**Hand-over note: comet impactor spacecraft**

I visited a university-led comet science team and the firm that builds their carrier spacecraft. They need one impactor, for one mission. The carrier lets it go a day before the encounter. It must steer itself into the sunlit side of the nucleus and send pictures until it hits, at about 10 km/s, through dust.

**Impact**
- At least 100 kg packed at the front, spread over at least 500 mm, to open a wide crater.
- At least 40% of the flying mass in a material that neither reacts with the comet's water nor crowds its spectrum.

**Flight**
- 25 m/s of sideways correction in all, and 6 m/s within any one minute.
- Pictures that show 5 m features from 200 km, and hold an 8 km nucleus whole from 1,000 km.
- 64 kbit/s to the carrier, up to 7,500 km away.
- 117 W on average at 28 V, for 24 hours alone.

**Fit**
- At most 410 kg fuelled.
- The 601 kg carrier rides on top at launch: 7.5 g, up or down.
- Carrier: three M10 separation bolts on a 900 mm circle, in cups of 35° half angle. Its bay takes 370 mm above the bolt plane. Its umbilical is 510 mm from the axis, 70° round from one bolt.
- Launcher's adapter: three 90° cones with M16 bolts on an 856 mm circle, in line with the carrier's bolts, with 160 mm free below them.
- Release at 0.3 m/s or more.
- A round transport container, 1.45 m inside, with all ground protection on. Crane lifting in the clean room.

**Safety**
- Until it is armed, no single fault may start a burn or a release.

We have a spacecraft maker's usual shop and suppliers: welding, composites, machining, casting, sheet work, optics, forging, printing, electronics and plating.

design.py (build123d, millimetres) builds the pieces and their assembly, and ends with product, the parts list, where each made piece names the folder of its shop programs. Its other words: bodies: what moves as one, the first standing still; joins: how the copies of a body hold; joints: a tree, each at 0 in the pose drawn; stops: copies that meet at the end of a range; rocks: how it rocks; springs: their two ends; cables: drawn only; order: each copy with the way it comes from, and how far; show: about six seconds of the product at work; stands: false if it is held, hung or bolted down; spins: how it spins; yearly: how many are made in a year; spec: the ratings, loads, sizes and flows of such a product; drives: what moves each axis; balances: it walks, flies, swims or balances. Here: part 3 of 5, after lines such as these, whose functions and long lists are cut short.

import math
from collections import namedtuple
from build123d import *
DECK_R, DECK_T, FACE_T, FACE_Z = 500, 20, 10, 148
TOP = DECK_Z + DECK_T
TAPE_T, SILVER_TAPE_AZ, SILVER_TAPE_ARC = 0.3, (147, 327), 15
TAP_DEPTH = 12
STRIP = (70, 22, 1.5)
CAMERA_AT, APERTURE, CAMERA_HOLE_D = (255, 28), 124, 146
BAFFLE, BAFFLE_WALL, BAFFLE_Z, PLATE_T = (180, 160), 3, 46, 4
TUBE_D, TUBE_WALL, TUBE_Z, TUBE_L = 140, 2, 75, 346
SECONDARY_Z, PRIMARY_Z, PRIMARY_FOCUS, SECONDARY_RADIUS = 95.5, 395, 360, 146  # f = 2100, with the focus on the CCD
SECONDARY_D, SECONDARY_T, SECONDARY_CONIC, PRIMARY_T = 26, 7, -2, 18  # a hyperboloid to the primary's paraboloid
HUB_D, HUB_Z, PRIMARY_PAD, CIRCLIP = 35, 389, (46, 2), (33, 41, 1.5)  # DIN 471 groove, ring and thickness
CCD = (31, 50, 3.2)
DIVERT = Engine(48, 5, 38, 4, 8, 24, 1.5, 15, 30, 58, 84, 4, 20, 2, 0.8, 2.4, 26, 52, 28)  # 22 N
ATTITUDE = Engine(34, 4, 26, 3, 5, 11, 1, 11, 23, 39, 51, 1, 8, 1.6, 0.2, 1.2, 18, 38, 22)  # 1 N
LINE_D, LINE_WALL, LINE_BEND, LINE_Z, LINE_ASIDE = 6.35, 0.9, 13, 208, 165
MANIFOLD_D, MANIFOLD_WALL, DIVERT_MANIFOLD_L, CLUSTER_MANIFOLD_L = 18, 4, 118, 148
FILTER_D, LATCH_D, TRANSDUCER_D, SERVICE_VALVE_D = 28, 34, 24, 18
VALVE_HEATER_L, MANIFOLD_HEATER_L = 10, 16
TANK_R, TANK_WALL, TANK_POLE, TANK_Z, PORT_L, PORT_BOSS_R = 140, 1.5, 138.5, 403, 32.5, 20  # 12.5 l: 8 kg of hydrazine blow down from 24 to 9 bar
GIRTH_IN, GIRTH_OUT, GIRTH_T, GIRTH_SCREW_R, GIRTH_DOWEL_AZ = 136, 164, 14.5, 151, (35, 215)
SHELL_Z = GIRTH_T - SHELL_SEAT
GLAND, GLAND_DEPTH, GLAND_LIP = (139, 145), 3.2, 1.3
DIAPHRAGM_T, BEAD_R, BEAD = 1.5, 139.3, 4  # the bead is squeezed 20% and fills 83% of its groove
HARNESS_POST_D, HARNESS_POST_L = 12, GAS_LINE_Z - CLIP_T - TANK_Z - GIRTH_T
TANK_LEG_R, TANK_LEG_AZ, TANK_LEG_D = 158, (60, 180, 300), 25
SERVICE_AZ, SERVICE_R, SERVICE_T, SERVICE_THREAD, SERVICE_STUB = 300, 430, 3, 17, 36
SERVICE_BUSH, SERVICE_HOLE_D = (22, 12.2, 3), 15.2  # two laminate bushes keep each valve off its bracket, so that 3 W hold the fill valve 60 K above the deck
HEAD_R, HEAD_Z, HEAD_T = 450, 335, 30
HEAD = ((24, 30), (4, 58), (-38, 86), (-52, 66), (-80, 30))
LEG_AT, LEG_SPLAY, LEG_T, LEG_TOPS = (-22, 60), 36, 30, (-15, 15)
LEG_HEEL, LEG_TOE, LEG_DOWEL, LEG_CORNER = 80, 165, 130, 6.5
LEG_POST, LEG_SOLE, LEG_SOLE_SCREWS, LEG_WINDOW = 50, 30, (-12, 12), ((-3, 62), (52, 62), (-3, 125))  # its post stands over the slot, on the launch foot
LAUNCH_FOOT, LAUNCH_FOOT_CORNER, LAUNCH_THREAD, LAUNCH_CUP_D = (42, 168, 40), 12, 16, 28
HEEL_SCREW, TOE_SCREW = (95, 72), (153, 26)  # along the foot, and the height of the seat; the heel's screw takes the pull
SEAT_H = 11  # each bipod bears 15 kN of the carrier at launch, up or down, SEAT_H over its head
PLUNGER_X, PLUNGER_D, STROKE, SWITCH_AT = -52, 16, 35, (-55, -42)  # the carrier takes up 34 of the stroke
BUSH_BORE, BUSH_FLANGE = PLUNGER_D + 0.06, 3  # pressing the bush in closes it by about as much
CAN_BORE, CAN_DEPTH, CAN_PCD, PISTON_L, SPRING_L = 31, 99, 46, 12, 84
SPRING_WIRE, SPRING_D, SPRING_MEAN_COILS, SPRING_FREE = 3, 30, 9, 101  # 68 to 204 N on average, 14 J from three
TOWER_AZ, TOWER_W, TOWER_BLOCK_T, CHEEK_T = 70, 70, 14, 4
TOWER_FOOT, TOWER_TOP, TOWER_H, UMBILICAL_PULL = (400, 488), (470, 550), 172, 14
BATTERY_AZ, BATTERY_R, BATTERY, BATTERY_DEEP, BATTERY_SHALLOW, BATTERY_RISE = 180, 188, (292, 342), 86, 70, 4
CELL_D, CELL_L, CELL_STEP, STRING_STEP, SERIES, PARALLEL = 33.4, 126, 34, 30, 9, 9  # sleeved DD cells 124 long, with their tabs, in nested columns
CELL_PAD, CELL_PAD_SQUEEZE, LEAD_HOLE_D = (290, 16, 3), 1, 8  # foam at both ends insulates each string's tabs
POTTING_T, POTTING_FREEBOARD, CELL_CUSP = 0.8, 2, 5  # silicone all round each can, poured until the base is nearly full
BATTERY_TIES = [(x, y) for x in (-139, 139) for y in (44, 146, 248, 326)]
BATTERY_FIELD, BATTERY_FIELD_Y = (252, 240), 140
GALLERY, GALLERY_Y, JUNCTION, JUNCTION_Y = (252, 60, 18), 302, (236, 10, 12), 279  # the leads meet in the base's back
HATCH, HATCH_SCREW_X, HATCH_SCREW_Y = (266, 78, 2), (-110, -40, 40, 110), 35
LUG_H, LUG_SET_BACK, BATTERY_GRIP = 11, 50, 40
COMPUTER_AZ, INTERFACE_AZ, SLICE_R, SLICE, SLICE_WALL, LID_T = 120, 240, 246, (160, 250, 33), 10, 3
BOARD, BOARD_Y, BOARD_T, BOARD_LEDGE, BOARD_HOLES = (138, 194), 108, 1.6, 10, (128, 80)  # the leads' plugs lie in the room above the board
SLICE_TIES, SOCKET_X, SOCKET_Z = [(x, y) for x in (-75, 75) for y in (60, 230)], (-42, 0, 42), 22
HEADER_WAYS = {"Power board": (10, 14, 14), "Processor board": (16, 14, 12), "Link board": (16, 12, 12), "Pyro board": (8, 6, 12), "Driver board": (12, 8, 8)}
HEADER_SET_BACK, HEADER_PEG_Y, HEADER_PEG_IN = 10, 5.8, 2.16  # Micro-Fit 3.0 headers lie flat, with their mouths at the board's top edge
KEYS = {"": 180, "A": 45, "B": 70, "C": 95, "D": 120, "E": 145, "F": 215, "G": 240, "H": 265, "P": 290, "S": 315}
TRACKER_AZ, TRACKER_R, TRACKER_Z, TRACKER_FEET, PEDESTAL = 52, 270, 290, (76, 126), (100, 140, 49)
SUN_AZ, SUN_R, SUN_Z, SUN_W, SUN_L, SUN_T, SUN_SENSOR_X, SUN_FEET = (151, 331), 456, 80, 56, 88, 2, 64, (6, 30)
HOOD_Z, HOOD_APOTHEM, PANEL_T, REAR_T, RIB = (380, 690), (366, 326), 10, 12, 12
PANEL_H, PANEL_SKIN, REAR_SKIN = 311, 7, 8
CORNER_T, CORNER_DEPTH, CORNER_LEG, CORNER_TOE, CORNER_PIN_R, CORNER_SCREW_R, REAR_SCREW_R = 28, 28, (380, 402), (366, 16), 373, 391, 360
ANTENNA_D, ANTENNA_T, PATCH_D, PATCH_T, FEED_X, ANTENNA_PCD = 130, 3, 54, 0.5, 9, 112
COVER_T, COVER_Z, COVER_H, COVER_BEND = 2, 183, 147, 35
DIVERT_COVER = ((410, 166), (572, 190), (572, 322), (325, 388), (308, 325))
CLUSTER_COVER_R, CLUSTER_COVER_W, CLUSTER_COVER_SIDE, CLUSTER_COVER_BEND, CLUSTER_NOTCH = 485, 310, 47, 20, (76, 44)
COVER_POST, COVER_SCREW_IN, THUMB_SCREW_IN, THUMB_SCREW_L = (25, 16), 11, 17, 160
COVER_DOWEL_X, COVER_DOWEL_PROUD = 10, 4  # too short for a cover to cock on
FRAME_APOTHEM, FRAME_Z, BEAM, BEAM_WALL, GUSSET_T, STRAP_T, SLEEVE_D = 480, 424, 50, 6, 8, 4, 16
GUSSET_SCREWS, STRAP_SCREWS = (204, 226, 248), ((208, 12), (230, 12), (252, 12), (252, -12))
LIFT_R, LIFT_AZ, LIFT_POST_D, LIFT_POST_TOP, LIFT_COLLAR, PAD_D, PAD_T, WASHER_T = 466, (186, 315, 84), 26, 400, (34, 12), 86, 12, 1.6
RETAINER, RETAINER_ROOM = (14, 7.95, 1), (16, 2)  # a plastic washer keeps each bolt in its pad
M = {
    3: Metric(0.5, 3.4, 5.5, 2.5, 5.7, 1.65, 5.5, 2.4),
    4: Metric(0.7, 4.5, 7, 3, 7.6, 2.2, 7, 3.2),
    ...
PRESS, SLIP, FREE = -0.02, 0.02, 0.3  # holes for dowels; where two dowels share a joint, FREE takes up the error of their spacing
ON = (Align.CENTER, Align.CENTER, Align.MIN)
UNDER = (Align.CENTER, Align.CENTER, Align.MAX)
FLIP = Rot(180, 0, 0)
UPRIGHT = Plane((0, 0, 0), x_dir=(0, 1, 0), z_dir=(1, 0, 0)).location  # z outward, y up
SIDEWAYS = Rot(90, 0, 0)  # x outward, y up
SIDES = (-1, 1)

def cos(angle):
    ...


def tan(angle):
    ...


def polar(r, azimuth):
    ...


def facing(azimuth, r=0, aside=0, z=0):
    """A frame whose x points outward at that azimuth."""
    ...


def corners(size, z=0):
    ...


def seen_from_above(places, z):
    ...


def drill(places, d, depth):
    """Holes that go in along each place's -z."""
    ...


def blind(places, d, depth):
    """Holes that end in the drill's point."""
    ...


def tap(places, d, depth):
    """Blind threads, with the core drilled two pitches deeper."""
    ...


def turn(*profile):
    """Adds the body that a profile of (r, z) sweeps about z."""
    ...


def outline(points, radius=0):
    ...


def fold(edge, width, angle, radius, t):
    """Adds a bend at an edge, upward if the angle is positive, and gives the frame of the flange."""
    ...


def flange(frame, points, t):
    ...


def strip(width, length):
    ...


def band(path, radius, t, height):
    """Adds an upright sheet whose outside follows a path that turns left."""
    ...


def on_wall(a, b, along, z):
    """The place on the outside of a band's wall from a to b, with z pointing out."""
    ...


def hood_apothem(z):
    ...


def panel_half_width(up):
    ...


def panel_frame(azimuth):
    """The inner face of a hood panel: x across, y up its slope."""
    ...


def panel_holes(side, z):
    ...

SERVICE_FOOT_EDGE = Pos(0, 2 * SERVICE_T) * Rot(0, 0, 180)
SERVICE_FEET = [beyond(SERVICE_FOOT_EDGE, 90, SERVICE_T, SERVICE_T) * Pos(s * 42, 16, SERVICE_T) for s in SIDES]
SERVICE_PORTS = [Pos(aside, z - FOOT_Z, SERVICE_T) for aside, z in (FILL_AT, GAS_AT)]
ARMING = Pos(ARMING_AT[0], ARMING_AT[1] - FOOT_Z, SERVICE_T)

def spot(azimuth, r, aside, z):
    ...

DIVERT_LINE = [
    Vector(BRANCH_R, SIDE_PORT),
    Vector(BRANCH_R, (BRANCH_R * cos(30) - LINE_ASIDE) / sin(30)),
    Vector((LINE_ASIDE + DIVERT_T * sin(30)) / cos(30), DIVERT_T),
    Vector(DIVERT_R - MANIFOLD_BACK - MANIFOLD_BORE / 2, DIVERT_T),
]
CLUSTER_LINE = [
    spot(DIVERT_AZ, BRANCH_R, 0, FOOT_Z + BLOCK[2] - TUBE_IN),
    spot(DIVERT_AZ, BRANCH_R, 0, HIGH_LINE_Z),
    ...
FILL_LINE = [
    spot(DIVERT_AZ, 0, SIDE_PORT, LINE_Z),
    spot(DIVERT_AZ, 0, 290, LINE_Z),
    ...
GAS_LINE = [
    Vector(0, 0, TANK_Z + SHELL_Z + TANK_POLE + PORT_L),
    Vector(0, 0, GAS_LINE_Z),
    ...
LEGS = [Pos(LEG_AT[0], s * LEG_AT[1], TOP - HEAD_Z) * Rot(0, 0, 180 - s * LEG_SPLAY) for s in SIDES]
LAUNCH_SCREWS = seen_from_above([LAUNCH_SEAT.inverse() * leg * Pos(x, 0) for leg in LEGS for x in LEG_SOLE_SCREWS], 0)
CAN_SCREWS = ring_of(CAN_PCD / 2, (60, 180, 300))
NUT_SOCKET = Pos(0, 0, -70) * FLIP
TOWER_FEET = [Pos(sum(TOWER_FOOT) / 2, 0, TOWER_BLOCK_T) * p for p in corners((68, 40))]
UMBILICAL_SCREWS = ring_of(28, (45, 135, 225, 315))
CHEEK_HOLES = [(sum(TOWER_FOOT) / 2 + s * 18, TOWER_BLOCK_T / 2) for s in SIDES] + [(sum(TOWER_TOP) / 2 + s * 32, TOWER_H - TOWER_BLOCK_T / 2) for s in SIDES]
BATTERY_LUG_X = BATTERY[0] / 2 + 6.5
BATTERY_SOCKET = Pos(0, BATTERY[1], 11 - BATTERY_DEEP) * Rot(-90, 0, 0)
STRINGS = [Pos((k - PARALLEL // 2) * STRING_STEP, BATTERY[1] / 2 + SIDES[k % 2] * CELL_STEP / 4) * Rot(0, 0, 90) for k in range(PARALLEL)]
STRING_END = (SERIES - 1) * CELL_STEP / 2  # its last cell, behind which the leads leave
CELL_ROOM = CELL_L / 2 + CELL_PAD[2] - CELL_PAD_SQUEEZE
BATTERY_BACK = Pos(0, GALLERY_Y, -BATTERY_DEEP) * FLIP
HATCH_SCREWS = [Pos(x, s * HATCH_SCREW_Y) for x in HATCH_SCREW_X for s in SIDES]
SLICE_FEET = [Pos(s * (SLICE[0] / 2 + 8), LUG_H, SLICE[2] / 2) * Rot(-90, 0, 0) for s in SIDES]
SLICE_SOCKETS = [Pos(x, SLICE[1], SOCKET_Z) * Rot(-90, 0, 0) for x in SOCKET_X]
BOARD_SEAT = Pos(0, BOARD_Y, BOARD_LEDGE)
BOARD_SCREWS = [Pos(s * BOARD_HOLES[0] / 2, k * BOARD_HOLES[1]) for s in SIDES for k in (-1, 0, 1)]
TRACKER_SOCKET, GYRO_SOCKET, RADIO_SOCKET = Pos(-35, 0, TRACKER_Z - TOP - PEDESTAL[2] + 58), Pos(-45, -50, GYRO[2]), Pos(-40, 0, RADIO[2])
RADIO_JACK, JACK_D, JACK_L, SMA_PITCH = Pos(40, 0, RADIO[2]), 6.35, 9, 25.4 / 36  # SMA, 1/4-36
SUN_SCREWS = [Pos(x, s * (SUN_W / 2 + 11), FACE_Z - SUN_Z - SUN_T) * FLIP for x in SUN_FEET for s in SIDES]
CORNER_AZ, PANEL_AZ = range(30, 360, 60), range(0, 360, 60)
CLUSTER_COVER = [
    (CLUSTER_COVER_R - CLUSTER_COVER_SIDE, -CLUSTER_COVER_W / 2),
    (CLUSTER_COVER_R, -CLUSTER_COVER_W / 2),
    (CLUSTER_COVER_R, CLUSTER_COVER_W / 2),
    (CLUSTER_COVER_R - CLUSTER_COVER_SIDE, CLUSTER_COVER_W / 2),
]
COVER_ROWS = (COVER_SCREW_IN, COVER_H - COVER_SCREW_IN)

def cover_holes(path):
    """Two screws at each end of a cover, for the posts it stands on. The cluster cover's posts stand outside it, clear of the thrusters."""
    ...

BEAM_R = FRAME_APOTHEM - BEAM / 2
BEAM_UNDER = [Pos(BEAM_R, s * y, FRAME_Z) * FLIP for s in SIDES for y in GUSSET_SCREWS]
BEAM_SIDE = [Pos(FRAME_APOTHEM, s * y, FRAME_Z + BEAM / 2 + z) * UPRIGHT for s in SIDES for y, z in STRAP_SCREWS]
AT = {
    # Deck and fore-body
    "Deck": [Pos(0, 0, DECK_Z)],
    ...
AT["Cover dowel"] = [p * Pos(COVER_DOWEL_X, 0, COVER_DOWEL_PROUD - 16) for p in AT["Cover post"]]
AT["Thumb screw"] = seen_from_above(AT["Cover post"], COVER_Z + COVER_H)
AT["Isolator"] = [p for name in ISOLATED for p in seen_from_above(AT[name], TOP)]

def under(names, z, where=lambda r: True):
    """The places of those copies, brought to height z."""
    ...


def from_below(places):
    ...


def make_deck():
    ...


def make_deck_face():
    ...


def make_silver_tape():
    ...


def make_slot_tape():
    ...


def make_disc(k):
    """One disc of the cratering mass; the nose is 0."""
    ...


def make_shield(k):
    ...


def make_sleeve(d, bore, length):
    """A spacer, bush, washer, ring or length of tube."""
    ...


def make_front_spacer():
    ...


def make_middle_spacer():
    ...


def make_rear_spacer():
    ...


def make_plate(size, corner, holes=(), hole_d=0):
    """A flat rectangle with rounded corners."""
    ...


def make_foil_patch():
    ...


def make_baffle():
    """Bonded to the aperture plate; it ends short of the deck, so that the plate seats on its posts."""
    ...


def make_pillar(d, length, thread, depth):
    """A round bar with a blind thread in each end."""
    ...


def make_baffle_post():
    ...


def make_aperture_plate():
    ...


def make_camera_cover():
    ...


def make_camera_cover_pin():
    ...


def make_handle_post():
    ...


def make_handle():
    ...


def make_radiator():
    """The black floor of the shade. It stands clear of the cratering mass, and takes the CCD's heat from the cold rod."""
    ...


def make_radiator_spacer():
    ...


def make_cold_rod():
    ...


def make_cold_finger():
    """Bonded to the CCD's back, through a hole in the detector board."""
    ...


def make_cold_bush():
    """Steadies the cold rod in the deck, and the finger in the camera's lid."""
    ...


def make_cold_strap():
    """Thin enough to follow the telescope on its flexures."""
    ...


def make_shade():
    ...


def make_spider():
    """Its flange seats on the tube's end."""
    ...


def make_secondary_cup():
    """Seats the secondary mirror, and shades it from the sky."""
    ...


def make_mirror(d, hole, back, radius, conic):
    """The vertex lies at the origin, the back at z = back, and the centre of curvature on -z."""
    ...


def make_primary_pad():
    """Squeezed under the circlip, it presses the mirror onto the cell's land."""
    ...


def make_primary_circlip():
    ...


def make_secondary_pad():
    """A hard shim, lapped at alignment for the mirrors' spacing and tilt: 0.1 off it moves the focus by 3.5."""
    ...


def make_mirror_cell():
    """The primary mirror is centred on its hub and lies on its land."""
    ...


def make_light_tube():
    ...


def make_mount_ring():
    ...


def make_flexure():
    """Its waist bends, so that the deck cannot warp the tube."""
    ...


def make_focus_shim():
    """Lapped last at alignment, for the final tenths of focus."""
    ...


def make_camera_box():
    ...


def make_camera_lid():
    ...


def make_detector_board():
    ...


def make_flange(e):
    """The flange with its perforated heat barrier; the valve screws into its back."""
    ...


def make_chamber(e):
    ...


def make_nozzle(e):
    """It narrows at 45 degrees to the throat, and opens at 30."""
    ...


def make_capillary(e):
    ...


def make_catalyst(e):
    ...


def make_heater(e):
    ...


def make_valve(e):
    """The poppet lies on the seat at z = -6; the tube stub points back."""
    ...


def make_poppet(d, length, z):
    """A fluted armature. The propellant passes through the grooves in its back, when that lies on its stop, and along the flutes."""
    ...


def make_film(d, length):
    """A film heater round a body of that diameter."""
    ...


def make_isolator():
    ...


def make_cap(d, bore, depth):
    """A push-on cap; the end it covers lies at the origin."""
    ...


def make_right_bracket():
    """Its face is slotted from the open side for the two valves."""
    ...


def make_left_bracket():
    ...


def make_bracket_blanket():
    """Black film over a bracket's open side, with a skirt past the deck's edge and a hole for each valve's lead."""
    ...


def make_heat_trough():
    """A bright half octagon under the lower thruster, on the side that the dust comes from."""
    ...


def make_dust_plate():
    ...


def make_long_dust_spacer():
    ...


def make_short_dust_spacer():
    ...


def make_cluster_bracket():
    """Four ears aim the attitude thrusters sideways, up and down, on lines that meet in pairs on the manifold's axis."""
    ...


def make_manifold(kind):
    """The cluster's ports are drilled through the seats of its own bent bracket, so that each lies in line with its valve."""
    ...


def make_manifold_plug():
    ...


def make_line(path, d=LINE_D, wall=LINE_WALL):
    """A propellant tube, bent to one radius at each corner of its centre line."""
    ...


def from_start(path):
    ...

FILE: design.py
def make_diaphragm():
    """It lies in the lower half of the empty tank. Hydrazine fills in under it and turns it up; helium above presses it back."""
    outer, inner = GIRTH_IN, GIRTH_IN - DIAPHRAGM_T
    lip, web = -GLAND_LIP, DIAPHRAGM_T - GLAND_LIP
    bead = [(BEAD_R, -GLAND_DEPTH), (BEAD_R + BEAD, -GLAND_DEPTH), (BEAD_R + BEAD, BEAD - GLAND_DEPTH), (BEAD_R, BEAD - GLAND_DEPTH)]
    with BuildPart() as diaphragm:
        with BuildSketch(Plane.XZ):
            with BuildLine():
                bowl, hollow = (CenterArc((0, 2 - SHELL_Z), r, -90, 90) for r in (outer, inner))
                Polyline(bowl @ 1, (outer, lip), (BEAD_R, lip), *bead, (BEAD_R, web), (inner, web), hollow @ 1)
                Line(bowl @ 0, hollow @ 0)
            make_face()
        revolve(axis=Axis.Z)
    return diaphragm.part


def make_tank_heater():
    with BuildPart() as heater:
        with BuildSketch(Plane.XZ):
            with BuildLine():
                inner, outer = (CenterArc((0, 0), r, 25, 15) for r in (TANK_R + 0.05, TANK_R + 0.55))
                Line(inner @ 0, outer @ 0)
                Line(inner @ 1, outer @ 1)
            make_face()
        revolve(axis=Axis.Z)
    return heater.part


def make_tank_leg():
    return make_pillar(TANK_LEG_D, TANK_Z - GIRTH_T - TOP, 8, 20)


def make_harness_post():
    """The harness is laced to it, and the lowest cross hole takes a tommy bar."""
    with BuildPart() as post:
        add(make_pillar(HARNESS_POST_D, HARNESS_POST_L, 5, TAP_DEPTH))
        drill([Pos(0, -HARNESS_POST_D / 2, 45 + 40 * k) * SIDEWAYS for k in range(4)], 4, HARNESS_POST_D)
    return post.part


def make_service_bracket():
    t, bend = SERVICE_T, SERVICE_FOOT_EDGE.position.Y
    with BuildPart() as bracket:
        flange(Pos(), [(-55, bend), (55, bend), (55, 50), (12, 135), (-12, 135), (-55, 50)], t)
        flange(fold(SERVICE_FOOT_EDGE, 110, 90, t, t), strip(110, 26), t)
        drill(SERVICE_PORTS, SERVICE_HOLE_D, t)
        drill([ARMING], 14.5, t)
        drill(SERVICE_FEET, M[5].clear, t)
    return bracket.part


def make_service_bush():
    """One from each side; their spigots do not meet in the bracket."""
    (d, bore, t), seat, depth = SERVICE_BUSH, SERVICE_HOLE_D / 2 - 0.1, SERVICE_T / 2 - 0.2
    with BuildPart() as bush:
        turn((bore / 2, -depth), (seat - 0.3, -depth), (seat, 0.3 - depth), (seat, 0), (d / 2, 0), (d / 2, t), (bore / 2, t))
    return bush.part


def make_service_valve():
    """It is opened only on the ground, and is drawn shut, in one piece with its cap"""
    r, bore, body = LINE_D / 2, LINE_D / 2 - LINE_WALL, SERVICE_VALVE_D / 2
    with BuildPart() as valve:
        turn((bore, -SERVICE_STUB), (r, -SERVICE_STUB), (r, -SERVICE_THREAD), (6, -SERVICE_THREAD), (6, 0), (body, 0), (body, 30), (0, 30), (0, 4), (bore, 4))
        with BuildSketch():
            RegularPolygon(11, 6, major_radius=False)
        extrude(amount=8)
        drill([Pos(0, 0, 4)], 2 * bore, 4)
    return valve.part


# ---- Separation ----


def make_bipod_head():
    top = Pos(0, 0, HEAD_T)
    with BuildPart() as head:
        extrude(outline([*HEAD, *((x, -y) for x, y in reversed(HEAD))], 8), HEAD_T)
        drill([top], 16, HEAD_T)
        drill([top * Pos(0, s * 17) for s in SIDES], M[5].clear, HEAD_T)
        drill([top * Pos(PLUNGER_X, 0)], PLUNGER_D + 4 + PRESS, HEAD_T)
        drill([top * Pos(*SWITCH_AT)], 10, HEAD_T)
        drill(seen_from_above([leg * Pos(x, 0) for leg in LEGS for x in LEG_TOPS], HEAD_T), M[8].clear, HEAD_T)
        drill(seen_from_above(LEGS, HEAD_T), 6 + SLIP, HEAD_T)
        tap(from_below([Pos(PLUNGER_X, 0) * p for p in CAN_SCREWS]), 4, 9)
    return head.part


def make_bipod_leg():
    """Its post takes the carrier's load from the head straight down to the launch foot, and the deck hangs on its heel and toe.

    It has one dowel in the deck and one in the head, so that an error in their spacing only swings it within the play of its screws.
    """
    height, half, (_, shelf), (_, toe) = HEAD_Z - TOP, LEG_POST / 2, HEEL_SCREW, TOE_SCREW
    hollows = [(LEG_HEEL - 25, LEG_SOLE), (LEG_HEEL, 10), (134, toe), (LEG_HEEL, shelf), (half, height - 14)]
    side = [(-half, height), (-half, LEG_SOLE), *hollows[:2], (LEG_HEEL, 0), (LEG_TOE, 0), (LEG_TOE, toe), hollows[2], (106, shelf), *hollows[3:], (half, height)]
    window = outline(LEG_WINDOW, LEG_CORNER + 0.5)
    with BuildPart() as leg:
        with BuildSketch(Plane.XZ) as profile:
            Polygon(*side, align=None)
            fillet([v for v in profile.vertices() if (round(v.X), round(v.Y)) in hollows], LEG_CORNER)
            add(window, mode=Mode.SUBTRACT)
        extrude(amount=LEG_T / 2, both=True)
        drill([Pos(x, 0, z) for x, z in (HEEL_SCREW, TOE_SCREW)], M[10].clear, shelf)
        drill([Pos(LEG_DOWEL, 0) * FLIP], 8 + SLIP, 12)
        drill([Pos(0, 0, height)], 6 + PRESS, 12)
        tap([Pos(x, 0, height) for x in LEG_TOPS], 8, 17)
        tap([Pos(x, 0, LEG_SOLE) * FLIP for x in LEG_SOLE_SCREWS], 10, 22)
    return leg.part


def make_launch_foot():
    """Joins the posts of a bipod in the deck's slot. Its cup takes the cone of the launcher's adapter, and its thread the M16 separation bolt"""
    with BuildPart() as foot:
        add(make_plate(LAUNCH_FOOT, LAUNCH_FOOT_CORNER, LAUNCH_SCREWS, M[10].clear))
        with Locations(FLIP):
            CounterSinkHole(LAUNCH_THREAD / 2, LAUNCH_CUP_D / 2, LAUNCH_FOOT[2], 90)
    return foot.part


def make_cone_seat():
    """Its 35 degree cone stands over the screws' heads and lets go of the carrier's cup; the M10 separation bolt passes through it."""
    with BuildPart() as seat:
        turn((5.5, -6), (7.5, -6), (7.95, -5.5), (7.95, 0), (23, 0), (23, 5), (12, 5), (12, SEAT_H), (12 - 7 * tan(35), SEAT_H + 7), (5.5, SEAT_H + 7))
        drill([Pos(0, s * 17, 5) for s in SIDES], M[5].clear, 5)
    return seat.part


def make_release_nut():
    """It splits when fired, and lets the carrier's bolt go; it is drawn whole"""
    with BuildPart() as nut:
        turn((5, 0), (22, 0), (22, -16), (17, -18), (17, -66), (13, -70), (0, -70), (0, -24), (5, -24))
        barrel(NUT_SOCKET, "P")
        drill([Pos(0, s * 17) for s in SIDES], 5, 13)
    return nut.part


def make_separation_switch():
    """The carrier presses its pin in by 3 mm; the pin is drawn as part of the case"""
    with BuildPart() as switch:
        turn((0, -28), (8, -28), (8, 0), (5, 0), (5, HEAD_T + 2), (2.5, HEAD_T + 2), (2.5, HEAD_T + SEAT_H + 2), (0, HEAD_T + SEAT_H + 3))
    return switch.part


def make_plunger():
    """The piston stops under the bush, and the tail on the can's floor."""
    stem, piston, top, tail = PLUNGER_D / 2 - 0.03, CAN_BORE / 2 - 0.05, HEAD_T + SEAT_H - 1 + STROKE, STROKE - CAN_DEPTH
    crown, skirt = -BUSH_FLANGE, -BUSH_FLANGE - PISTON_L
    with BuildPart() as plunger:
        turn((0, tail), (10, tail), (11, tail + 1), (11, skirt), (piston, skirt), (piston, crown), (stem, crown), (stem, top - 1), (stem - 1, top), (0, top))
    return plunger.part


def make_plunger_bush():
    """Pressed into the head from below; its flange centres the can on the stem's bore."""
    bore, seat, pilot = BUSH_BORE / 2, PLUNGER_D / 2 + 2.02, CAN_BORE / 2 - 0.015
    with BuildPart() as bush:
        turn((bore + 0.5, -BUSH_FLANGE), (pilot, -BUSH_FLANGE), (pilot, 0), (seat, 0), (seat, HEAD_T - 1), (seat - 0.5, HEAD_T), (bore, HEAD_T), (bore, 0.5 - BUSH_FLANGE))
    return bush.part


def make_plunger_spring():
    return make_sleeve(SPRING_D, SPRING_D - 2 * SPRING_WIRE, SPRING_L)


def make_spring_can():
    r, flange_r = CAN_BORE / 2, CAN_PCD / 2 + 4.5
    with BuildPart() as can:
        turn((2.5, -CAN_DEPTH - 5), (r + 3, -CAN_DEPTH - 5), (r + 3, -6), (flange_r, -6), (flange_r, 0), (r + 0.5, 0), (r, -0.5), (r, -CAN_DEPTH), (2.5, -CAN_DEPTH))
        drill(CAN_SCREWS, M[4].clear, 6)
    return can.part


def tower_block(span, holes):
    middle = sum(span) / 2
    Box(span[1] - span[0], TOWER_W, TOWER_BLOCK_T, align=ON)
    tap([Pos(x - middle, s * TOWER_W / 2, TOWER_BLOCK_T / 2) * Rot(-s * 90, 0, 0) for s in SIDES for x, _ in holes], 5, 10)


def make_tower_foot():
    with BuildPart() as foot:
        tower_block(TOWER_FOOT, CHEEK_HOLES[:2])
        drill([Pos(-sum(TOWER_FOOT) / 2, 0) * p for p in TOWER_FEET], M[6].clear, TOWER_BLOCK_T)
    return foot.part

def make_tower_top():
    with BuildPart() as top:
        tower_block(TOWER_TOP, CHEEK_HOLES[2:])
        drill([Pos(0, 0, TOWER_BLOCK_T)], 45, TOWER_BLOCK_T)
        drill(seen_from_above(UMBILICAL_SCREWS, TOWER_BLOCK_T), 4, TOWER_BLOCK_T)
    return top.part


def make_tower_cheek():
    side = [(TOWER_FOOT[0], 0), (TOWER_FOOT[1], 0), (TOWER_TOP[1], 72), (TOWER_TOP[1], TOWER_H), (TOWER_TOP[0], TOWER_H), (TOWER_FOOT[0], 40)]
    with BuildPart() as cheek:
        extrude(outline(side, 3), CHEEK_T)
        drill([Pos(x, z, CHEEK_T) for x, z in CHEEK_HOLES], M[5].clear, CHEEK_T)
        drill([Pos(524, 84 + 27 * k, CHEEK_T) for k in range(3)], 20, CHEEK_T)
    return cheek.part


def make_umbilical():
    with BuildPart() as shell:
        turn((0, -80), (10, -80), (22, -70), (22, 0), (33, 0), (33, 4), (20, 4), (20, 16), (14, 16), (14, 14), (16, 14), (16, -14 - UMBILICAL_PULL), (0, -14 - UMBILICAL_PULL))
        drill(seen_from_above(UMBILICAL_SCREWS, 4), M[4].clear, 4)
    return shell.part


def make_umbilical_insert():
    with BuildPart() as insert:
        turn((0, -14), (15.95, -14), (15.95, 14), (13.9, 14), (13.9, 15), (0, 15))
    return insert.part


# ---- Battery, avionics and sensors ----


def lugged_outline(width, height, lug):
    """A box's side with a foot on each hand."""
    x = width / 2
    with BuildSketch() as side:
        Polygon((-x - lug, 0), (x + lug, 0), (x + lug, LUG_H), (x, LUG_H), (x, height), (-x, height), (-x, LUG_H), (-x - lug, LUG_H), align=None)
        fillet(side.vertices().group_by(Axis.Y)[-1], 4)
    return side.sketch


def cell_room_outline():
    """The scalloped room of the nested strings."""
    cans = [string * Pos(k * CELL_STEP - STRING_END, 0) for string in STRINGS for k in range(SERIES)]
    ends = [tuple(can.position)[:2] for can in cans[::SERIES] + cans[::-SERIES]]
    with BuildSketch() as room:
        Polygon(*ends, align=None)
        with Locations(*cans):
            Circle(CELL_D / 2 + POTTING_T)
        fillet([v for v in room.vertices() if sum(abs((Vector(v) - can.position).length - CELL_D / 2 - POTTING_T) < 0.01 for can in cans) == 2], CELL_CUSP)
    return room.sketch


def battery_half(way, depth):
    """Way is 1 for the cover and -1 for the base."""
    extrude(lugged_outline(*BATTERY, 13), depth, dir=(0, 0, way))
    extrude(cell_room_outline(), CELL_ROOM, dir=(0, 0, way), mode=Mode.SUBTRACT)
    drill([Pos(s * BATTERY_LUG_X, LUG_H, way * LUG_SET_BACK) * Rot(-90, 0, 0) for s in SIDES], M[5].clear, LUG_H)


def make_battery_base():
    with BuildPart() as base:
        battery_half(-1, BATTERY_DEEP)
        with BuildSketch(Plane(BATTERY_BACK)):
            RectangleRounded(*GALLERY[:2], 11)
        extrude(amount=-GALLERY[2], mode=Mode.SUBTRACT)
        drill([string * Pos(STRING_END, 0) for string in STRINGS], LEAD_HOLE_D, BATTERY_DEEP)
        tap([BATTERY_BACK * p for p in HATCH_SCREWS], 3, 8)
        drill([Pos(x, y) for x, y in BATTERY_TIES], M[5].clear, BATTERY_DEEP)
        drill([Pos(x, y, -BATTERY_DEEP) * FLIP for x, y in BATTERY_TIES], 9.5, BATTERY_DEEP - BATTERY_GRIP)
        drill([BATTERY_SOCKET], 14, 12)
    return base.part


def make_battery_cover():
    with BuildPart() as cover:
        battery_half(1, BATTERY_SHALLOW)
        tap([Pos(x, y) * FLIP for x, y in BATTERY_TIES], 5, TAP_DEPTH)
        with BuildSketch(Plane.XY.offset(BATTERY_SHALLOW)):  # the sunk field on its outer face
            with Locations((0, BATTERY_FIELD_Y)):
                RectangleRounded(*BATTERY_FIELD, 11)
        extrude(amount=-1.5, mode=Mode.SUBTRACT)
        drill([Pos(27 * (i - 1.5), BATTERY_FIELD_Y + 22 * j, BATTERY_SHALLOW - 1.5) for i in range(6) for j in (-0.5, 0.5)], 3.2, 3.5)  # vents
    return cover.part


def make_battery_hatch():
    return make_plate(HATCH, 4, HATCH_SCREWS, M[3].clear)


def make_cell_string():
    with BuildPart() as string:
        with GridLocations(CELL_STEP, 1, SERIES, 1):
            Cylinder(CELL_D / 2, CELL_L - 2)
        with Locations((0, 0, CELL_L / 2 - 0.5), (0, 0, 0.5 - CELL_L / 2)):
            Box(2 * STRING_END + 10, 10, 1)
    return string.part


def make_cell_pad():
    """The string's leads pass through its hole."""
    return make_plate(CELL_PAD, 3, [Pos(STRING_END, 0)], LEAD_HOLE_D)


def make_cell_potting():
    """It bonds the cans to each other and to the base, and keeps them off the metal; their vents stay free in the cover."""
    room, string, pad = cell_room_outline(), make_cell_string(), make_plate(CELL_PAD, 3)
    with BuildPart() as potting:
        extrude(Pos(0, 0, -CELL_ROOM) * room, CELL_ROOM - POTTING_FREEBOARD, dir=(0, 0, 1))
        with Locations(*STRINGS):
            add(string, mode=Mode.SUBTRACT)
            add(Pos(0, 0, -CELL_ROOM) * pad, mode=Mode.SUBTRACT)
    return potting.part


def make_battery_spacer():
    return make_sleeve(13, M[5].clear, BATTERY_RISE)


def make_slice():
    """One tray of an avionics box; its board lies on a ledge along both sides."""
    width, height, depth = SLICE
    with BuildPart() as tray:
        extrude(lugged_outline(width, height, 16), depth, dir=(0, 0, 1))
        for across, floor in ((width - 2 * SLICE_WALL, BOARD_LEDGE), (BOARD_HOLES[0] - 10, 5)):
            with BuildSketch(Plane.XY.offset(floor)):
                with Locations((0, height / 2)):
                    RectangleRounded(across, height - 2 * SLICE_WALL, 7)
            extrude(amount=depth, mode=Mode.SUBTRACT)
        drill([BOARD_SEAT * p for p in BOARD_SCREWS], 3, BOARD_LEDGE)
        drill([Pos(x, y, depth) for x, y in SLICE_TIES], M[5].clear, depth)
        drill(SLICE_FEET, M[5].clear, LUG_H)
        drill(SLICE_SOCKETS, 14, SLICE_WALL)
    return tray.part


def make_slice_lid():
    with BuildPart() as lid:
        with BuildSketch():
            RectangleRounded(SLICE[0], SLICE[1], 4, align=(Align.CENTER, Align.MIN))
        extrude(amount=LID_T)
        drill([Pos(x, y, LID_T) for x, y in SLICE_TIES], M[5].clear, LID_T)
    return lid.part


def make_board(name):
    """Each header snaps in by one peg, or by two from eight ways on."""
    spreads = [(ways / 2 - 1) * 1.5 - HEADER_PEG_IN if ways > 6 else 0 for ways in HEADER_WAYS[name]]
    pegs = {x + s * spread for x, spread in zip(SOCKET_X, spreads) for s in SIDES}
    with BuildPart() as board:
        add(make_plate((*BOARD, BOARD_T), 7, BOARD_SCREWS, 3.2))
        drill([Pos(x, BOARD[1] / 2 - HEADER_SET_BACK + HEADER_PEG_Y, BOARD_T) for x in pegs], 3, BOARD_T)
    return board.part


def key_ways(key, width, root):
    """The master key and the second key of a connector, from that radius outward."""
    with BuildSketch() as keys:
        with Locations(*(facing(a, root) for a in (0, KEYS[key]))):
            Rectangle(2, width, align=(Align.MIN, Align.CENTER))
    return keys.sketch


def barrel(place, key=""):
    """Adds the keyed M16 barrel of a circular connector."""
    keys = key_ways(key, 2, 4.5)
    with Locations(place):
        Cylinder(8, 16, align=ON)
    with BuildSketch() as mouth:
        Circle(5.5)
        add(keys, mode=Mode.SUBTRACT)
    extrude(place * Pos(0, 0, 8) * mouth.sketch, 8, mode=Mode.SUBTRACT)


def make_socket(key=""):
    with BuildPart() as socket:
        Cylinder(7, 10, align=UNDER)
        with BuildSketch():
            RegularPolygon(9, 6, major_radius=False)
        extrude(amount=3)
        barrel(Pos(), key)
    return socket.part


def make_plug(key=""):
    """Its coupling ring, which turns, is drawn as part of it"""
    with BuildPart() as plug:
        turn((8, 5), (10.5, 5), (11, 5.5), (11, 19), (7, 22), (7, 34), (5, 38), (0, 38), (0, 8.5), (5.4, 8.5), (5.4, 16), (8, 16))
        extrude(key_ways(key, 2.3, 4.35), 16, mode=Mode.SUBTRACT)
    return plug.part


def make_coax_plug():
    with BuildPart() as plug:
        turn((JACK_D / 2, 3), (4.5, 3), (4.5, 12), (3, 13), (3, 22), (0, 22), (0, JACK_L), (JACK_D / 2, JACK_L))
    return plug.part


def make_tracker_pedestal():
    with BuildPart() as pedestal:
        add(make_plate(PEDESTAL, 8, corners(TRACKER_FEET), M[5].clear))
        with BuildSketch():
            RectangleRounded(PEDESTAL[0] - 20, PEDESTAL[1] - 32, 12)
        extrude(amount=PEDESTAL[2], mode=Mode.SUBTRACT)
    return pedestal.part


def make_star_tracker():
    with BuildPart() as optics:
        turn((0, -65), (55, -65), (55, 55), (38, 65), (66, 210), (62, 210), (34, 70), (0, 70))
    axis = TRACKER_Z - TOP - PEDESTAL[2]
    with BuildPart() as tracker:
        add(make_plate((*PEDESTAL[:2], 7), 8, corners(TRACKER_FEET), M[5].clear))
        Box(PEDESTAL[0], 70, 30, align=ON)
        add(Pos(0, 0, axis) * UPRIGHT * optics.part)
        with Locations(TRACKER_SOCKET):
            Box(26, 26, 10, align=UNDER)
        barrel(TRACKER_SOCKET)
    return tracker.part


def make_unit(size, feet, socket, jack=None):
    """A bought box on a base plate."""
    with BuildPart() as unit:
        add(make_plate((max(size[0], feet[0] + 12), max(size[1], feet[1] + 12), 7), 4, corners(feet), M[5].clear))
        add(make_plate(size, 4))
        barrel(socket)
        if jack:
            with Locations(jack):
                Cylinder(JACK_D / 2, JACK_L, align=ON)
    return unit.part


def make_sun_bracket():
    t, height = SUN_T, FACE_Z - SUN_Z - 4 * SUN_T
    length, width = SUN_L - 2 * t, SUN_W - 4 * t
    middle, top = t + SUN_L / 2, (-4, 40)
    with BuildPart() as bracket:
        with Locations((middle, 0)):
            Box(length, width, t, align=ON)
        flange(fold(Pos(2 * t, 0) * Rot(0, 0, 90), width - 2 * t, 90, t, t), strip(width - 2 * t, height), t)
        for s in SIDES:
            wall = fold(Pos(middle, s * width / 2) * Rot(0, 0, 90 - s * 90), length, 90, t, t)
            flange(wall, [(s * (x - middle), y) for x, y in ((2 * t, 0), (SUN_L, 0), (SUN_L, 8), (top[1], height), (top[0], height))], t)
            tab = fold(wall * Pos(s * (sum(top) / 2 - middle), height), top[1] - top[0], -90, t, t)
            flange(tab, strip(top[1] - top[0], 16), t)
        drill(SUN_SCREWS, M[4].clear, t)
        drill([Pos(SUN_SENSOR_X, 0, t)], 12.5, t)
        drill([Pos(16, 0, t)], 8, t)
    return bracket.part


def make_sun_sensor():
    with BuildPart() as sensor:
        turn((0, -16), (5, -16), (5, -18), (9, -18), (9, 0), (6, 0), (6, 12), (4, 12), (4, 20), (0, 20))
    return sensor.part


# ---- Hood ----


def make_corner_post():
    """Stands between the deck's slots, and leans in behind two panels."""
    (inner, outer), (toe, toe_h) = CORNER_LEG, CORNER_TOE
    knee, top = HOOD_Z[0] - TOP, HOOD_Z[1] - TOP

    def corner(z):
        return hood_apothem(z + TOP) / cos(30)

    side = [(toe, 0), (outer, 0), (outer, knee - 40), (corner(knee - 8), knee - 8), (corner(top), top),
            (corner(top) - CORNER_DEPTH, top), (corner(knee + 10) - CORNER_DEPTH, knee + 10), (inner, knee - 20), (inner, toe_h), (toe, toe_h)]
    with BuildPart() as post:
        with BuildSketch(Plane.XZ) as profile:
            Polygon(*side, align=None)
            fillet([v for v in profile.vertices() if any(math.dist((v.X, v.Y), side[k]) < 0.01 for k in (2, 6, 8))], 6.5)
        extrude(amount=CORNER_T / 2, both=True)
        for s in SIDES:
            panel = Pos(0, 0, -TOP) * panel_frame(s * 30)
            split(bisect_by=Plane(panel), keep=Keep.BOTTOM)
            tap([panel * p for p in panel_holes(-s, 0)], 5, TAP_DEPTH)
        tap([Pos(CORNER_SCREW_R, 0) * FLIP], 6, 17)
        drill([Pos(CORNER_PIN_R, 0) * FLIP], 6 + SLIP, 10)
        tap([Pos(REAR_SCREW_R, 0, top)], 6, 10)
    return post.part


def rib_pocket(points, corner=11):
    with BuildSketch() as pocket:
        add(outline(points))
        offset(amount=-RIB / 2, kind=Kind.INTERSECTION)
        fillet(pocket.vertices(), corner)
    return pocket.sketch


def make_side_panel():
    """Smooth outside, with crossed ribs inside; its side edges are bevelled to meet the next panel."""
    def section(z, border=0):
        low, high = (panel_half_width(up) - 0.6 + z * tan(30) - border for up in (border, PANEL_H - border))
        return [(-low, border), (low, border), (high, PANEL_H - border), (-high, PANEL_H - border)]

    field = section(0, 16)
    with BuildPart() as panel:
        loft([Pos(0, 0, z) * outline(section(z)) for z in (0, PANEL_T)], ruled=True)
        for k in range(4):
            extrude(rib_pocket([field[k - 1], field[k], (0, PANEL_H / 2)]), PANEL_T - PANEL_SKIN, dir=(0, 0, 1), mode=Mode.SUBTRACT)
        drill([p for s in SIDES for p in panel_holes(s, PANEL_T)], M[5].clear, PANEL_T)
    return panel.part


def make_rear_panel():
    corner_r = (HOOD_APOTHEM[1] + PANEL_T) / cos(30)
    with BuildPart() as panel:
        extrude(outline([polar(corner_r, a) for a in CORNER_AZ], 4), REAR_T)
        for a in CORNER_AZ:
            bay = [polar(75, a), polar(corner_r - 36, a), polar(corner_r - 36, a + 60), polar(75, a + 60)]
            extrude(rib_pocket(bay), REAR_T - REAR_SKIN, dir=(0, 0, 1), mode=Mode.SUBTRACT)
        drill(under(["Rear panel screw"], REAR_T), M[6].clear, REAR_T)
        drill(under(["Antenna screw"], REAR_T), 4, REAR_T)
        drill(under(["Patch screw"], REAR_T), 3, REAR_T)
        drill(under(["Antenna feed"], REAR_T), 6, REAR_T)
    return panel.part


def make_antenna_substrate():
    with BuildPart() as substrate:
        Cylinder(ANTENNA_D / 2, ANTENNA_T, align=ON)
        drill(under(["Antenna screw"], ANTENNA_T), M[4].clear, ANTENNA_T)
        drill(under(["Patch screw"], ANTENNA_T), M[3].clear, ANTENNA_T)
        drill(under(["Antenna feed"], ANTENNA_T), 2, ANTENNA_T)
    return substrate.part


def make_antenna_patch():
    """Resonates near 2.1 GHz on PTFE; the two notches polarise it circularly, and the screw earths its centre."""
    with BuildPart() as patch:
        with BuildSketch():
            Circle(PATCH_D / 2)
            with PolarLocations(PATCH_D / 2, 2, 45):
                Rectangle(6, 5, mode=Mode.SUBTRACT)
        extrude(amount=PATCH_T)
        drill(under(["Patch screw"], PATCH_T), M[3].clear, PATCH_T)
        drill(under(["Antenna feed"], PATCH_T), 1.4, PATCH_T)
    return patch.part


def make_antenna_feed():
    with BuildPart() as feed:
        turn((0, -4 - JACK_L), (JACK_D / 2, -4 - JACK_L), (JACK_D / 2, -4), (5, -4), (5, 0), (3, 0), (3, REAR_T - 1), (0.65, REAR_T - 1), (0.65, REAR_T + ANTENNA_T + 1.5), (0, REAR_T + ANTENNA_T + 1.5))
    return feed.part


# ---- Taken off before flight ----


def make_divert_cover():
    with BuildPart() as cover:
        band(DIVERT_COVER, COVER_BEND, COVER_T, COVER_H)
        drill(cover_holes(DIVERT_COVER), M[4].clear, COVER_T)
        drill([on_wall(*DIVERT_COVER[2:4], 40 + 56 * k, z) for k in range(4) for z in COVER_ROWS], 4, COVER_T)
    return cover.part


def make_cluster_cover():
    lip = CLUSTER_COVER_W - 2 * CLUSTER_COVER_BEND - 20
    with BuildPart() as cover:
        band(CLUSTER_COVER, CLUSTER_COVER_BEND, COVER_T, COVER_H)
        flange(fold(Pos(CLUSTER_COVER_R - COVER_T, 0, COVER_H) * UPRIGHT, lip, 45, COVER_T, COVER_T), strip(lip, 10), COVER_T)
        with Locations((CLUSTER_COVER_R, 0)):
            Box(10, *CLUSTER_NOTCH, align=ON, mode=Mode.SUBTRACT)
        drill(cover_holes(CLUSTER_COVER), M[4].clear, COVER_T)
    return cover.part


def make_cover_post():
    """Stands on a short dowel; a thumb screw runs down through it into the deck"""
    height = COVER_Z + COVER_H - TOP
    with BuildPart() as post:
        with Locations((THUMB_SCREW_IN - COVER_POST[0] / 2, 0)):
            Box(*COVER_POST, height, align=ON)
        drill([Pos(0, 0, height)], 7, height)
        blind([Pos(COVER_DOWEL_X, 0) * FLIP], 6 + FREE, COVER_DOWEL_PROUD + 2)
        tap([Pos(THUMB_SCREW_IN, 0, COVER_Z - TOP + z) * UPRIGHT for z in COVER_ROWS], 4, 9)
    return post.part


def make_thumb_screw():
    with BuildPart() as screw_body:
        turn((0, -THUMB_SCREW_L), (2.4, -THUMB_SCREW_L), (3, 0.6 - THUMB_SCREW_L), (3, 0), (6, 0), (6, 6), (9, 6), (9, 13), (8, 14), (0, 14))
    return screw_body.part


def make_frame_beam(more_holes=()):
    short, long = ((FRAME_APOTHEM - inset) * tan(30) - 2.5 for inset in (BEAM, 0))
    home = Pos(-BEAM_R, 0, -FRAME_Z - BEAM / 2)
    with BuildPart() as beam:
        extrude(outline([(-BEAM / 2, -short), (BEAM / 2, -long), (BEAM / 2, long), (-BEAM / 2, short)]), BEAM / 2, both=True)
        Box(BEAM - 2 * BEAM_WALL, 2 * long + 2, BEAM - 2 * BEAM_WALL, mode=Mode.SUBTRACT)
        drill([home * p for p in (*BEAM_UNDER, *BEAM_SIDE, *more_holes)], 6, BEAM_WALL)
        drill([Pos(0, 0, BEAM / 2)], SLEEVE_D + 0.5, BEAM_WALL)
        drill([Pos(0, 0, -BEAM / 2) * FLIP], M[10].clear, BEAM_WALL)
    return beam.part


def make_eye_sleeve():
    """Keeps the eye bolt from crushing its beam"""
    return make_sleeve(SLEEVE_D, M[10].clear, BEAM - BEAM_WALL)


def make_frame_gusset():
    def on_beam(s, r, along):
        place = spot(s * 30, r, -s * along, 0)
        return place.X, place.Y

    inner = FRAME_APOTHEM - BEAM
    with BuildPart() as gusset:
        extrude(outline([on_beam(-1, inner, 185), on_beam(-1, FRAME_APOTHEM, 185), (FRAME_APOTHEM / cos(30), 0), on_beam(1, FRAME_APOTHEM, 185), on_beam(1, inner, 185)], 3), GUSSET_T)
        drill([Pos(*on_beam(s, BEAM_R, y), GUSSET_T) for s in SIDES for y in GUSSET_SCREWS], M[6].clear, GUSSET_T)
    return gusset.part


def make_frame_strap():
    r = FRAME_APOTHEM + STRAP_T
    ends = [spot(s * 30, r, -s * 196, 0) for s in SIDES]
    with BuildPart() as strap:
        band([(ends[0].X, ends[0].Y), (r / cos(30), 0), (ends[1].X, ends[1].Y)], 2 * STRAP_T, STRAP_T, BEAM)
        drill([facing(s * 30, r, -s * y, BEAM / 2 + z) * UPRIGHT for s in SIDES for y, z in STRAP_SCREWS], M[6].clear, STRAP_T)
    return strap.part


def make_lift_post():
    length = LIFT_POST_TOP - TOP
    with BuildPart() as post:
        Cylinder(LIFT_POST_D / 2, length, align=ON)
        tap([FLIP], 8, 22)
    return post.part


def make_lift_collar():
    return make_sleeve(LIFT_COLLAR[0], LIFT_POST_D + 0.2, LIFT_COLLAR[1])


def make_lift_block(top):
    with BuildPart() as block:
        with Locations((4, 0)):
            Box(44, 40, top - LIFT_POST_TOP, align=ON)
    return block.part


def make_lift_pad():
    """It stands still on the deck's face while its bolt turns on the washer."""
    r, bore = PAD_D / 2, M[8].clear / 2
    with BuildPart() as pad:
        turn((bore, 0), (r - 1, 0), (r, 1), (r, PAD_T), (bore, PAD_T))
        drill([Pos(0, 0, PAD_T)], *RETAINER_ROOM)
    return pad.part


def make_eye_bolt():
    with BuildPart() as bolt:
        turn((0, -65), (5, -65), (5, 0), (12.5, 0), (12.5, 5), (7, 11), (0, 11))
        with Locations(Pos(0, 0, 26) * SIDEWAYS):
            Torus(17.5, 5)
    return bolt.part


# ---- Standard parts ----


def make_standard(name):
    """A screw, rod, dowel, washer, nut or O-ring from its standard name."""
    standard, size = name.split()
    d, length = (*(float(v) for v in size.lstrip("M").split("x")), 0)[:2]
    r, m = d / 2, M.get(d)
    shank = [(0, -length), (0.8 * r, -length), (r, 0.2 * r - length)]
    with BuildPart() as part:
        if standard == "ISO4762":
            turn(*shank, (r, 0), (m.cap / 2, 0), (m.cap / 2, 0.9 * d), (0.45 * m.cap, d), (0, d))
            socket = (d, m.key, 0.55 * d)
        elif standard == "ISO7380":
            turn(*shank, (r, 0), (m.button / 2, 0), (m.button / 2, 0.15 * m.dome), (0.42 * m.button, 0.55 * m.dome), (0.24 * m.button, m.dome), (0, m.dome))
            socket = (m.dome, 0.62 * d, 0.5 * m.dome)
        elif standard == "ISO10642":
            turn(*shank, (r, -0.62 * d), (1.12 * d, 0), (0, 0))
            socket = (0, 0.62 * d, 0.4 * d)
        elif standard == "ISO4017":
            turn(*shank, (r, 0), (0, 0))
            with BuildSketch():
                RegularPolygon(m.flats / 2, 6, major_radius=False)
            extrude(amount=0.66 * d)
        elif standard == "ROD":
            turn(*shank, (r, 0), (0, 0))
        elif standard == "ISO2338":
            turn((0, 0), (0.8 * r, 0), (r, 0.2 * r), (r, length - 0.2 * r), (0.8 * r, length), (0, length))
        elif standard == "ISO7089":
            turn((1.05 * r, 0), (d, 0), (d, WASHER_T), (1.05 * r, WASHER_T))
        elif standard == "ORING":
            Torus(r + length / 2, length / 2)
        else:
            flats, height = (m.flats, m.nut) if standard == "ISO10511" else (1.5 * d, d / 2)
            with BuildSketch():
                RegularPolygon(flats / 2, 6, major_radius=False)
                Circle(r, mode=Mode.SUBTRACT)
            extrude(amount=height)
            if standard == "ISO10511":
                collar = height + max(0.3 * d, 6.6 - 1.2 * d)
                turn((r, height), (0.47 * flats, height), (0.4 * flats, collar), (r, collar))
        if standard in ("ISO4762", "ISO7380", "ISO10642"):
            with BuildSketch(Plane.XY.offset(socket[0])):
                RegularPolygon(socket[1] / 2, 6, major_radius=False)
            extrude(amount=-socket[2], mode=Mode.SUBTRACT)
    return part.part


# Screws that fly go in with a locking compound; those of the girth, the bipods and the launch feet, and the studs, are of class 12.9
STANDARD = {
    "Face dowel": "ISO2338 6x24", "Face screw": "ISO10642 M5x20", "Earth screw": "ISO4762 M4x20", "Pilot dowel": "ISO2338 12x120", "Clocking dowel": "ISO2338 10x90",
    "Nose bolt": "ISO4762 M8x140", "Cap bolt": "ISO4762 M8x90", "Shield rod": "ROD M4x130", "Shield nut": "ISO10511 M4",
    "Baffle stud": "ROD M4x25", "Baffle screw": "ISO4762 M3x4", "Aperture screw": "ISO10642 M4x12", "Handle screw": "ISO4762 M3x12", "Handle post screw": "ISO7380 M3x8",
    "Radiator screw": "ISO4762 M4x25", "Shade screw": "ISO7380 M3x8", "Cold rod screw": "ISO4762 M4x20", "Cold strap screw": "ISO4762 M4x10",
    "Secondary screw": "ISO4762 M3x20", "Flexure stud": "ROD M5x16", "Flexure screw": "ISO4762 M5x20",
    "Camera box screw": "ISO4762 M4x12", "Detector screw": "ISO4762 M3x8", "Camera lid screw": "ISO4762 M3x8",
    "Divert seal": "ORING 10x1.5", "Attitude seal": "ORING 7x1.5", "Divert screw": "ISO4762 M4x14", "Attitude screw": "ISO4762 M3x8",
    "Bracket screw": "ISO4762 M5x18", "Trough screw": "ISO7380 M3x8", "Dust plate screw": "ISO4762 M4x45", "Cluster screw": "ISO4762 M5x16",
    "Feed block screw": "ISO4762 M5x16", "Latch screw": "ISO4762 M5x16", "Line post stud": "ROD M5x16", "Clip screw": "ISO4762 M5x8", "Tank stud": "ROD M8x25", "Tank screw": "ISO4762 M8x45",
    "Service screw": "ISO4762 M5x14", "Service nut": "ISO4035 M12", "Arming nut": "ISO4035 M14x1", "Girth screw": "ISO4762 M6x25", "Girth dowel": "ISO2338 6x24", "Harness stud": "ROD M5x16",
    "Bipod foot screw": "ISO4762 M10x45", "Bipod heel screw": "ISO4762 M10x90", "Bipod foot dowel": "ISO2338 8x24", "Bipod head screw": "ISO4762 M8x45", "Bipod head dowel": "ISO2338 6x20", "Launch foot screw": "ISO4762 M10x60",
    "Cone screw": "ISO4762 M5x45", "Can screw": "ISO4762 M4x12", "Tower foot screw": "ISO4762 M6x22", "Cheek screw": "ISO7380 M5x12", "Umbilical screw": "ISO4762 M4x12",
    "Battery tie screw": "ISO4762 M5x50", "Hatch screw": "ISO7380 M3x8", "Battery screw": "ISO4762 M5x22", "Slice tie screw": "ISO4762 M5x110", "Slice tie nut": "ISO10511 M5",
    "Slice foot screw": "ISO4762 M5x20", "Board screw": "ISO4762 M3x8", "Tracker screw": "ISO4762 M5x65", "Unit screw": "ISO4762 M5x16",
    "Sun bracket screw": "ISO4762 M4x20", "Sun sensor nut": "ISO4035 M12",
    "Corner dowel": "ISO2338 6x18", "Corner screw": "ISO4762 M6x35", "Panel screw": "ISO7380 M5x20", "Rear panel screw": "ISO7380 M6x20", "Antenna screw": "ISO7380 M4x12", "Patch screw": "ISO7380 M3x10",
    "Cover dowel": "ISO2338 6x16", "Cover screw": "ISO7380 M4x10", "Gusset screw": "ISO7380 M6x14", "Strap screw": "ISO7380 M6x10", "Post beam screw": "ISO7380 M6x8", "Eye nut": "ISO10511 M10",
    "Lift washer": "ISO7089 M8", "Lift bolt": "ISO4017 M8x60",
}


def copies(name, piece=None):
    piece = piece or make_standard(STANDARD[name])
    return [place * piece for place in AT[name]]


if __name__ == "__main__":
    assembly = Compound(children=[
        *copies("Deck", make_deck()),  # Deck
        *copies("Deck face", make_deck_face()),  # Deck face
        *copies("Face dowel"),  # Face dowel
        *copies("Face screw"),  # Face screw
        *copies("Earth screw"),  # Earth screw
        *copies("Rim tape", make_sleeve(2 * (DECK_R + TAPE_T), 2 * DECK_R, FACE_T + DECK_T)),  # Rim tape
        *copies("Silver tape", make_silver_tape()),  # Silver tape
        *copies("Slot tape", make_slot_tape()),  # Slot tape
        *copies("Nose disc", make_disc(0)),  # Nose disc
        *copies("Second disc", make_disc(1)),  # Second disc
        *copies("Third disc", make_disc(2)),  # Third disc
        *copies("Fourth disc", make_disc(3)),  # Fourth disc
        *copies("Fifth disc", make_disc(4)),  # Fifth disc
        *copies("Base disc", make_disc(5)),  # Base disc
        *copies("Pilot dowel"),  # Pilot dowel
        *copies("Clocking dowel"),  # Clocking dowel
        *copies("Nose bolt"),  # Nose bolt
        *copies("Cap bolt"),  # Cap bolt
        *copies("Front shield", make_shield(0)),  # Front shield
        *copies("Middle shield", make_shield(1)),  # Middle shield
        *copies("Rear shield", make_shield(2)),  # Rear shield
        *copies("Front spacer", make_front_spacer()),  # Front spacer
        *copies("Middle spacer", make_middle_spacer()),  # Middle spacer
        *copies("Rear spacer", make_rear_spacer()),  # Rear spacer
        *copies("Shield rod"),  # Shield rod
        *copies("Shield nut"),  # Shield nut
        *copies("Blanket tape", make_plate(STRIP, 1)),  # Blanket tape
        *copies("Foil patch", make_foil_patch()),  # Foil patch
        *copies("Disc of names", make_sleeve(80, 15, 1.2)),  # Disc of names
        *copies("Baffle", make_baffle()),  # Baffle
        *copies("Baffle screw"),  # Baffle screw
        *copies("Baffle post", make_baffle_post()),  # Baffle post
        *copies("Baffle stud"),  # Baffle stud
        *copies("Aperture plate", make_aperture_plate()),  # Aperture plate
        *copies("Aperture screw"),  # Aperture screw
        *copies("Rubber bush", make_sleeve(9, 4.6, PLATE_T)),  # Rubber bush
        *copies("Camera cover", make_camera_cover()),  # Camera cover
        *copies("Camera cover pin", make_camera_cover_pin()),  # Camera cover pin
        *copies("Handle post", make_handle_post()),  # Handle post
        *copies("Handle", make_handle()),  # Handle
        *copies("Handle screw"),  # Handle screw
        *copies("Handle post screw"),  # Handle post screw
        *copies("Radiator", make_radiator()),  # Radiator
        *copies("Radiator spacer", make_radiator_spacer()),  # Radiator spacer
        *copies("Radiator screw"),  # Radiator screw
        *copies("Shade", make_shade()),  # Shade
        *copies("Shade screw"),  # Shade screw
        *copies("Cold rod", make_cold_rod()),  # Cold rod
        *copies("Cold rod screw"),  # Cold rod screw
        *copies("Cold finger", make_cold_finger()),  # Cold finger
        *copies("Cold bush", make_cold_bush()),  # Cold bush
        *copies("Cold strap", make_cold_strap()),  # Cold strap
        *copies("Cold strap screw"),  # Cold strap screw
        *copies("Telescope tube", make_sleeve(TUBE_D, TUBE_D - 2 * TUBE_WALL, TUBE_L)),  # Telescope tube
        *copies("Spider", make_spider()),  # Spider
        *copies("Secondary pad", make_secondary_pad()),  # Secondary pad
        *copies("Secondary cup", make_secondary_cup()),  # Secondary cup
        *copies("Secondary screw"),  # Secondary screw
        *copies("Secondary mirror", make_mirror(SECONDARY_D, 0, -SECONDARY_T, SECONDARY_RADIUS, SECONDARY_CONIC)),  # Secondary mirror
        *copies("Primary mirror", make_mirror(APERTURE, HUB_D + 0.1, PRIMARY_T, 2 * PRIMARY_FOCUS, -1)),  # Primary mirror
        *copies("Primary pad", make_primary_pad()),  # Primary pad
        *copies("Primary circlip", make_primary_circlip()),  # Primary circlip
        *copies("Mirror cell", make_mirror_cell()),  # Mirror cell
        *copies("Light tube", make_light_tube()),  # Light tube
        *copies("Mount ring", make_mount_ring()),  # Mount ring
        *copies("Flexure", make_flexure()),  # Flexure
        *copies("Flexure stud"),  # Flexure stud
        *copies("Flexure screw"),  # Flexure screw
        *copies("Focus shim", make_focus_shim()),  # Focus shim
        *copies("Camera box", make_camera_box()),  # Camera box
        *copies("Camera box screw"),  # Camera box screw
        *copies("Detector board", make_detector_board()),  # Detector board
        *copies("CCD", make_plate(CCD, 1)),  # CCD
        *copies("Detector screw"),  # Detector screw
        *copies("Camera lid", make_camera_lid()),  # Camera lid
        *copies("Camera lid screw"),  # Camera lid screw
        *copies("Divert flange", make_flange(DIVERT)),  # Divert flange
        *copies("Divert chamber", make_chamber(DIVERT)),  # Divert chamber
        *copies("Divert nozzle", make_nozzle(DIVERT)),  # Divert nozzle
        *copies("Divert capillary", make_capillary(DIVERT)),  # Divert capillary
        *copies("Divert catalyst", make_catalyst(DIVERT)),  # Divert catalyst
        *copies("Divert heater", make_heater(DIVERT)),  # Divert heater
        *copies("Divert valve", make_valve(DIVERT)),  # Divert valve
        *copies("Divert poppet", make_poppet(DIVERT.valve_d / 2, 20, -26)),  # Divert poppet
        *copies("Divert valve heater", make_film(DIVERT.valve_d, VALVE_HEATER_L)),  # Divert valve heater
        *copies("Attitude flange", make_flange(ATTITUDE)),  # Attitude flange
        *copies("Attitude chamber", make_chamber(ATTITUDE)),  # Attitude chamber
        *copies("Attitude nozzle", make_nozzle(ATTITUDE)),  # Attitude nozzle
        *copies("Attitude capillary", make_capillary(ATTITUDE)),  # Attitude capillary
        *copies("Attitude catalyst", make_catalyst(ATTITUDE)),  # Attitude catalyst
        *copies("Attitude heater", make_heater(ATTITUDE)),  # Attitude heater
        *copies("Attitude valve", make_valve(ATTITUDE)),  # Attitude valve
        *copies("Attitude poppet", make_poppet(ATTITUDE.valve_d / 2, 20, -26)),  # Attitude poppet
        *copies("Attitude valve heater", make_film(ATTITUDE.valve_d, VALVE_HEATER_L)),  # Attitude valve heater
        *copies("Divert seal"),  # Divert seal
        *copies("Attitude seal"),  # Attitude seal
        *copies("Divert screw"),  # Divert screw
        *copies("Attitude screw"),  # Attitude screw
        *copies("Nozzle cap", make_cap(34, DIVERT.exit + 1.4, 20)),  # Nozzle cap
        *copies("Small nozzle cap", make_cap(14, ATTITUDE.exit + 1.4, 8)),  # Small nozzle cap
        *copies("Isolator", make_isolator()),  # Isolator
        *copies("Left bracket", make_left_bracket()),  # Left bracket
        *copies("Right bracket", make_right_bracket()),  # Right bracket
        *copies("Bracket screw"),  # Bracket screw
        *copies("Bracket blanket", make_bracket_blanket()),  # Bracket blanket
        *copies("Heat trough", make_heat_trough()),  # Heat trough
        *copies("Trough screw"),  # Trough screw
        *copies("Dust plate", make_dust_plate()),  # Dust plate
        *copies("Long dust spacer", make_long_dust_spacer()),  # Long dust spacer
        *copies("Short dust spacer", make_short_dust_spacer()),  # Short dust spacer
        *copies("Dust plate screw"),  # Dust plate screw
        *copies("Cluster bracket", make_cluster_bracket()),  # Cluster bracket
        *copies("Cluster screw"),  # Cluster screw

        *copies("Divert manifold", make_manifold("Divert")),  # Divert manifold
        *copies("Cluster manifold", make_manifold("Attitude")),  # Cluster manifold
        *copies("Manifold plug", make_manifold_plug()),  # Manifold plug
        *copies("Manifold heater", make_film(MANIFOLD_D, MANIFOLD_HEATER_L)),  # Manifold heater
        *copies("Divert line", make_line(DIVERT_LINE)),  # Divert line
        *copies("Cluster line", make_line(from_start(CLUSTER_LINE))),  # Cluster line
        *copies("Fill line", make_line(from_start(FILL_LINE))),  # Fill line
        *copies("Gas line", make_line(from_start(GAS_LINE))),  # Gas line
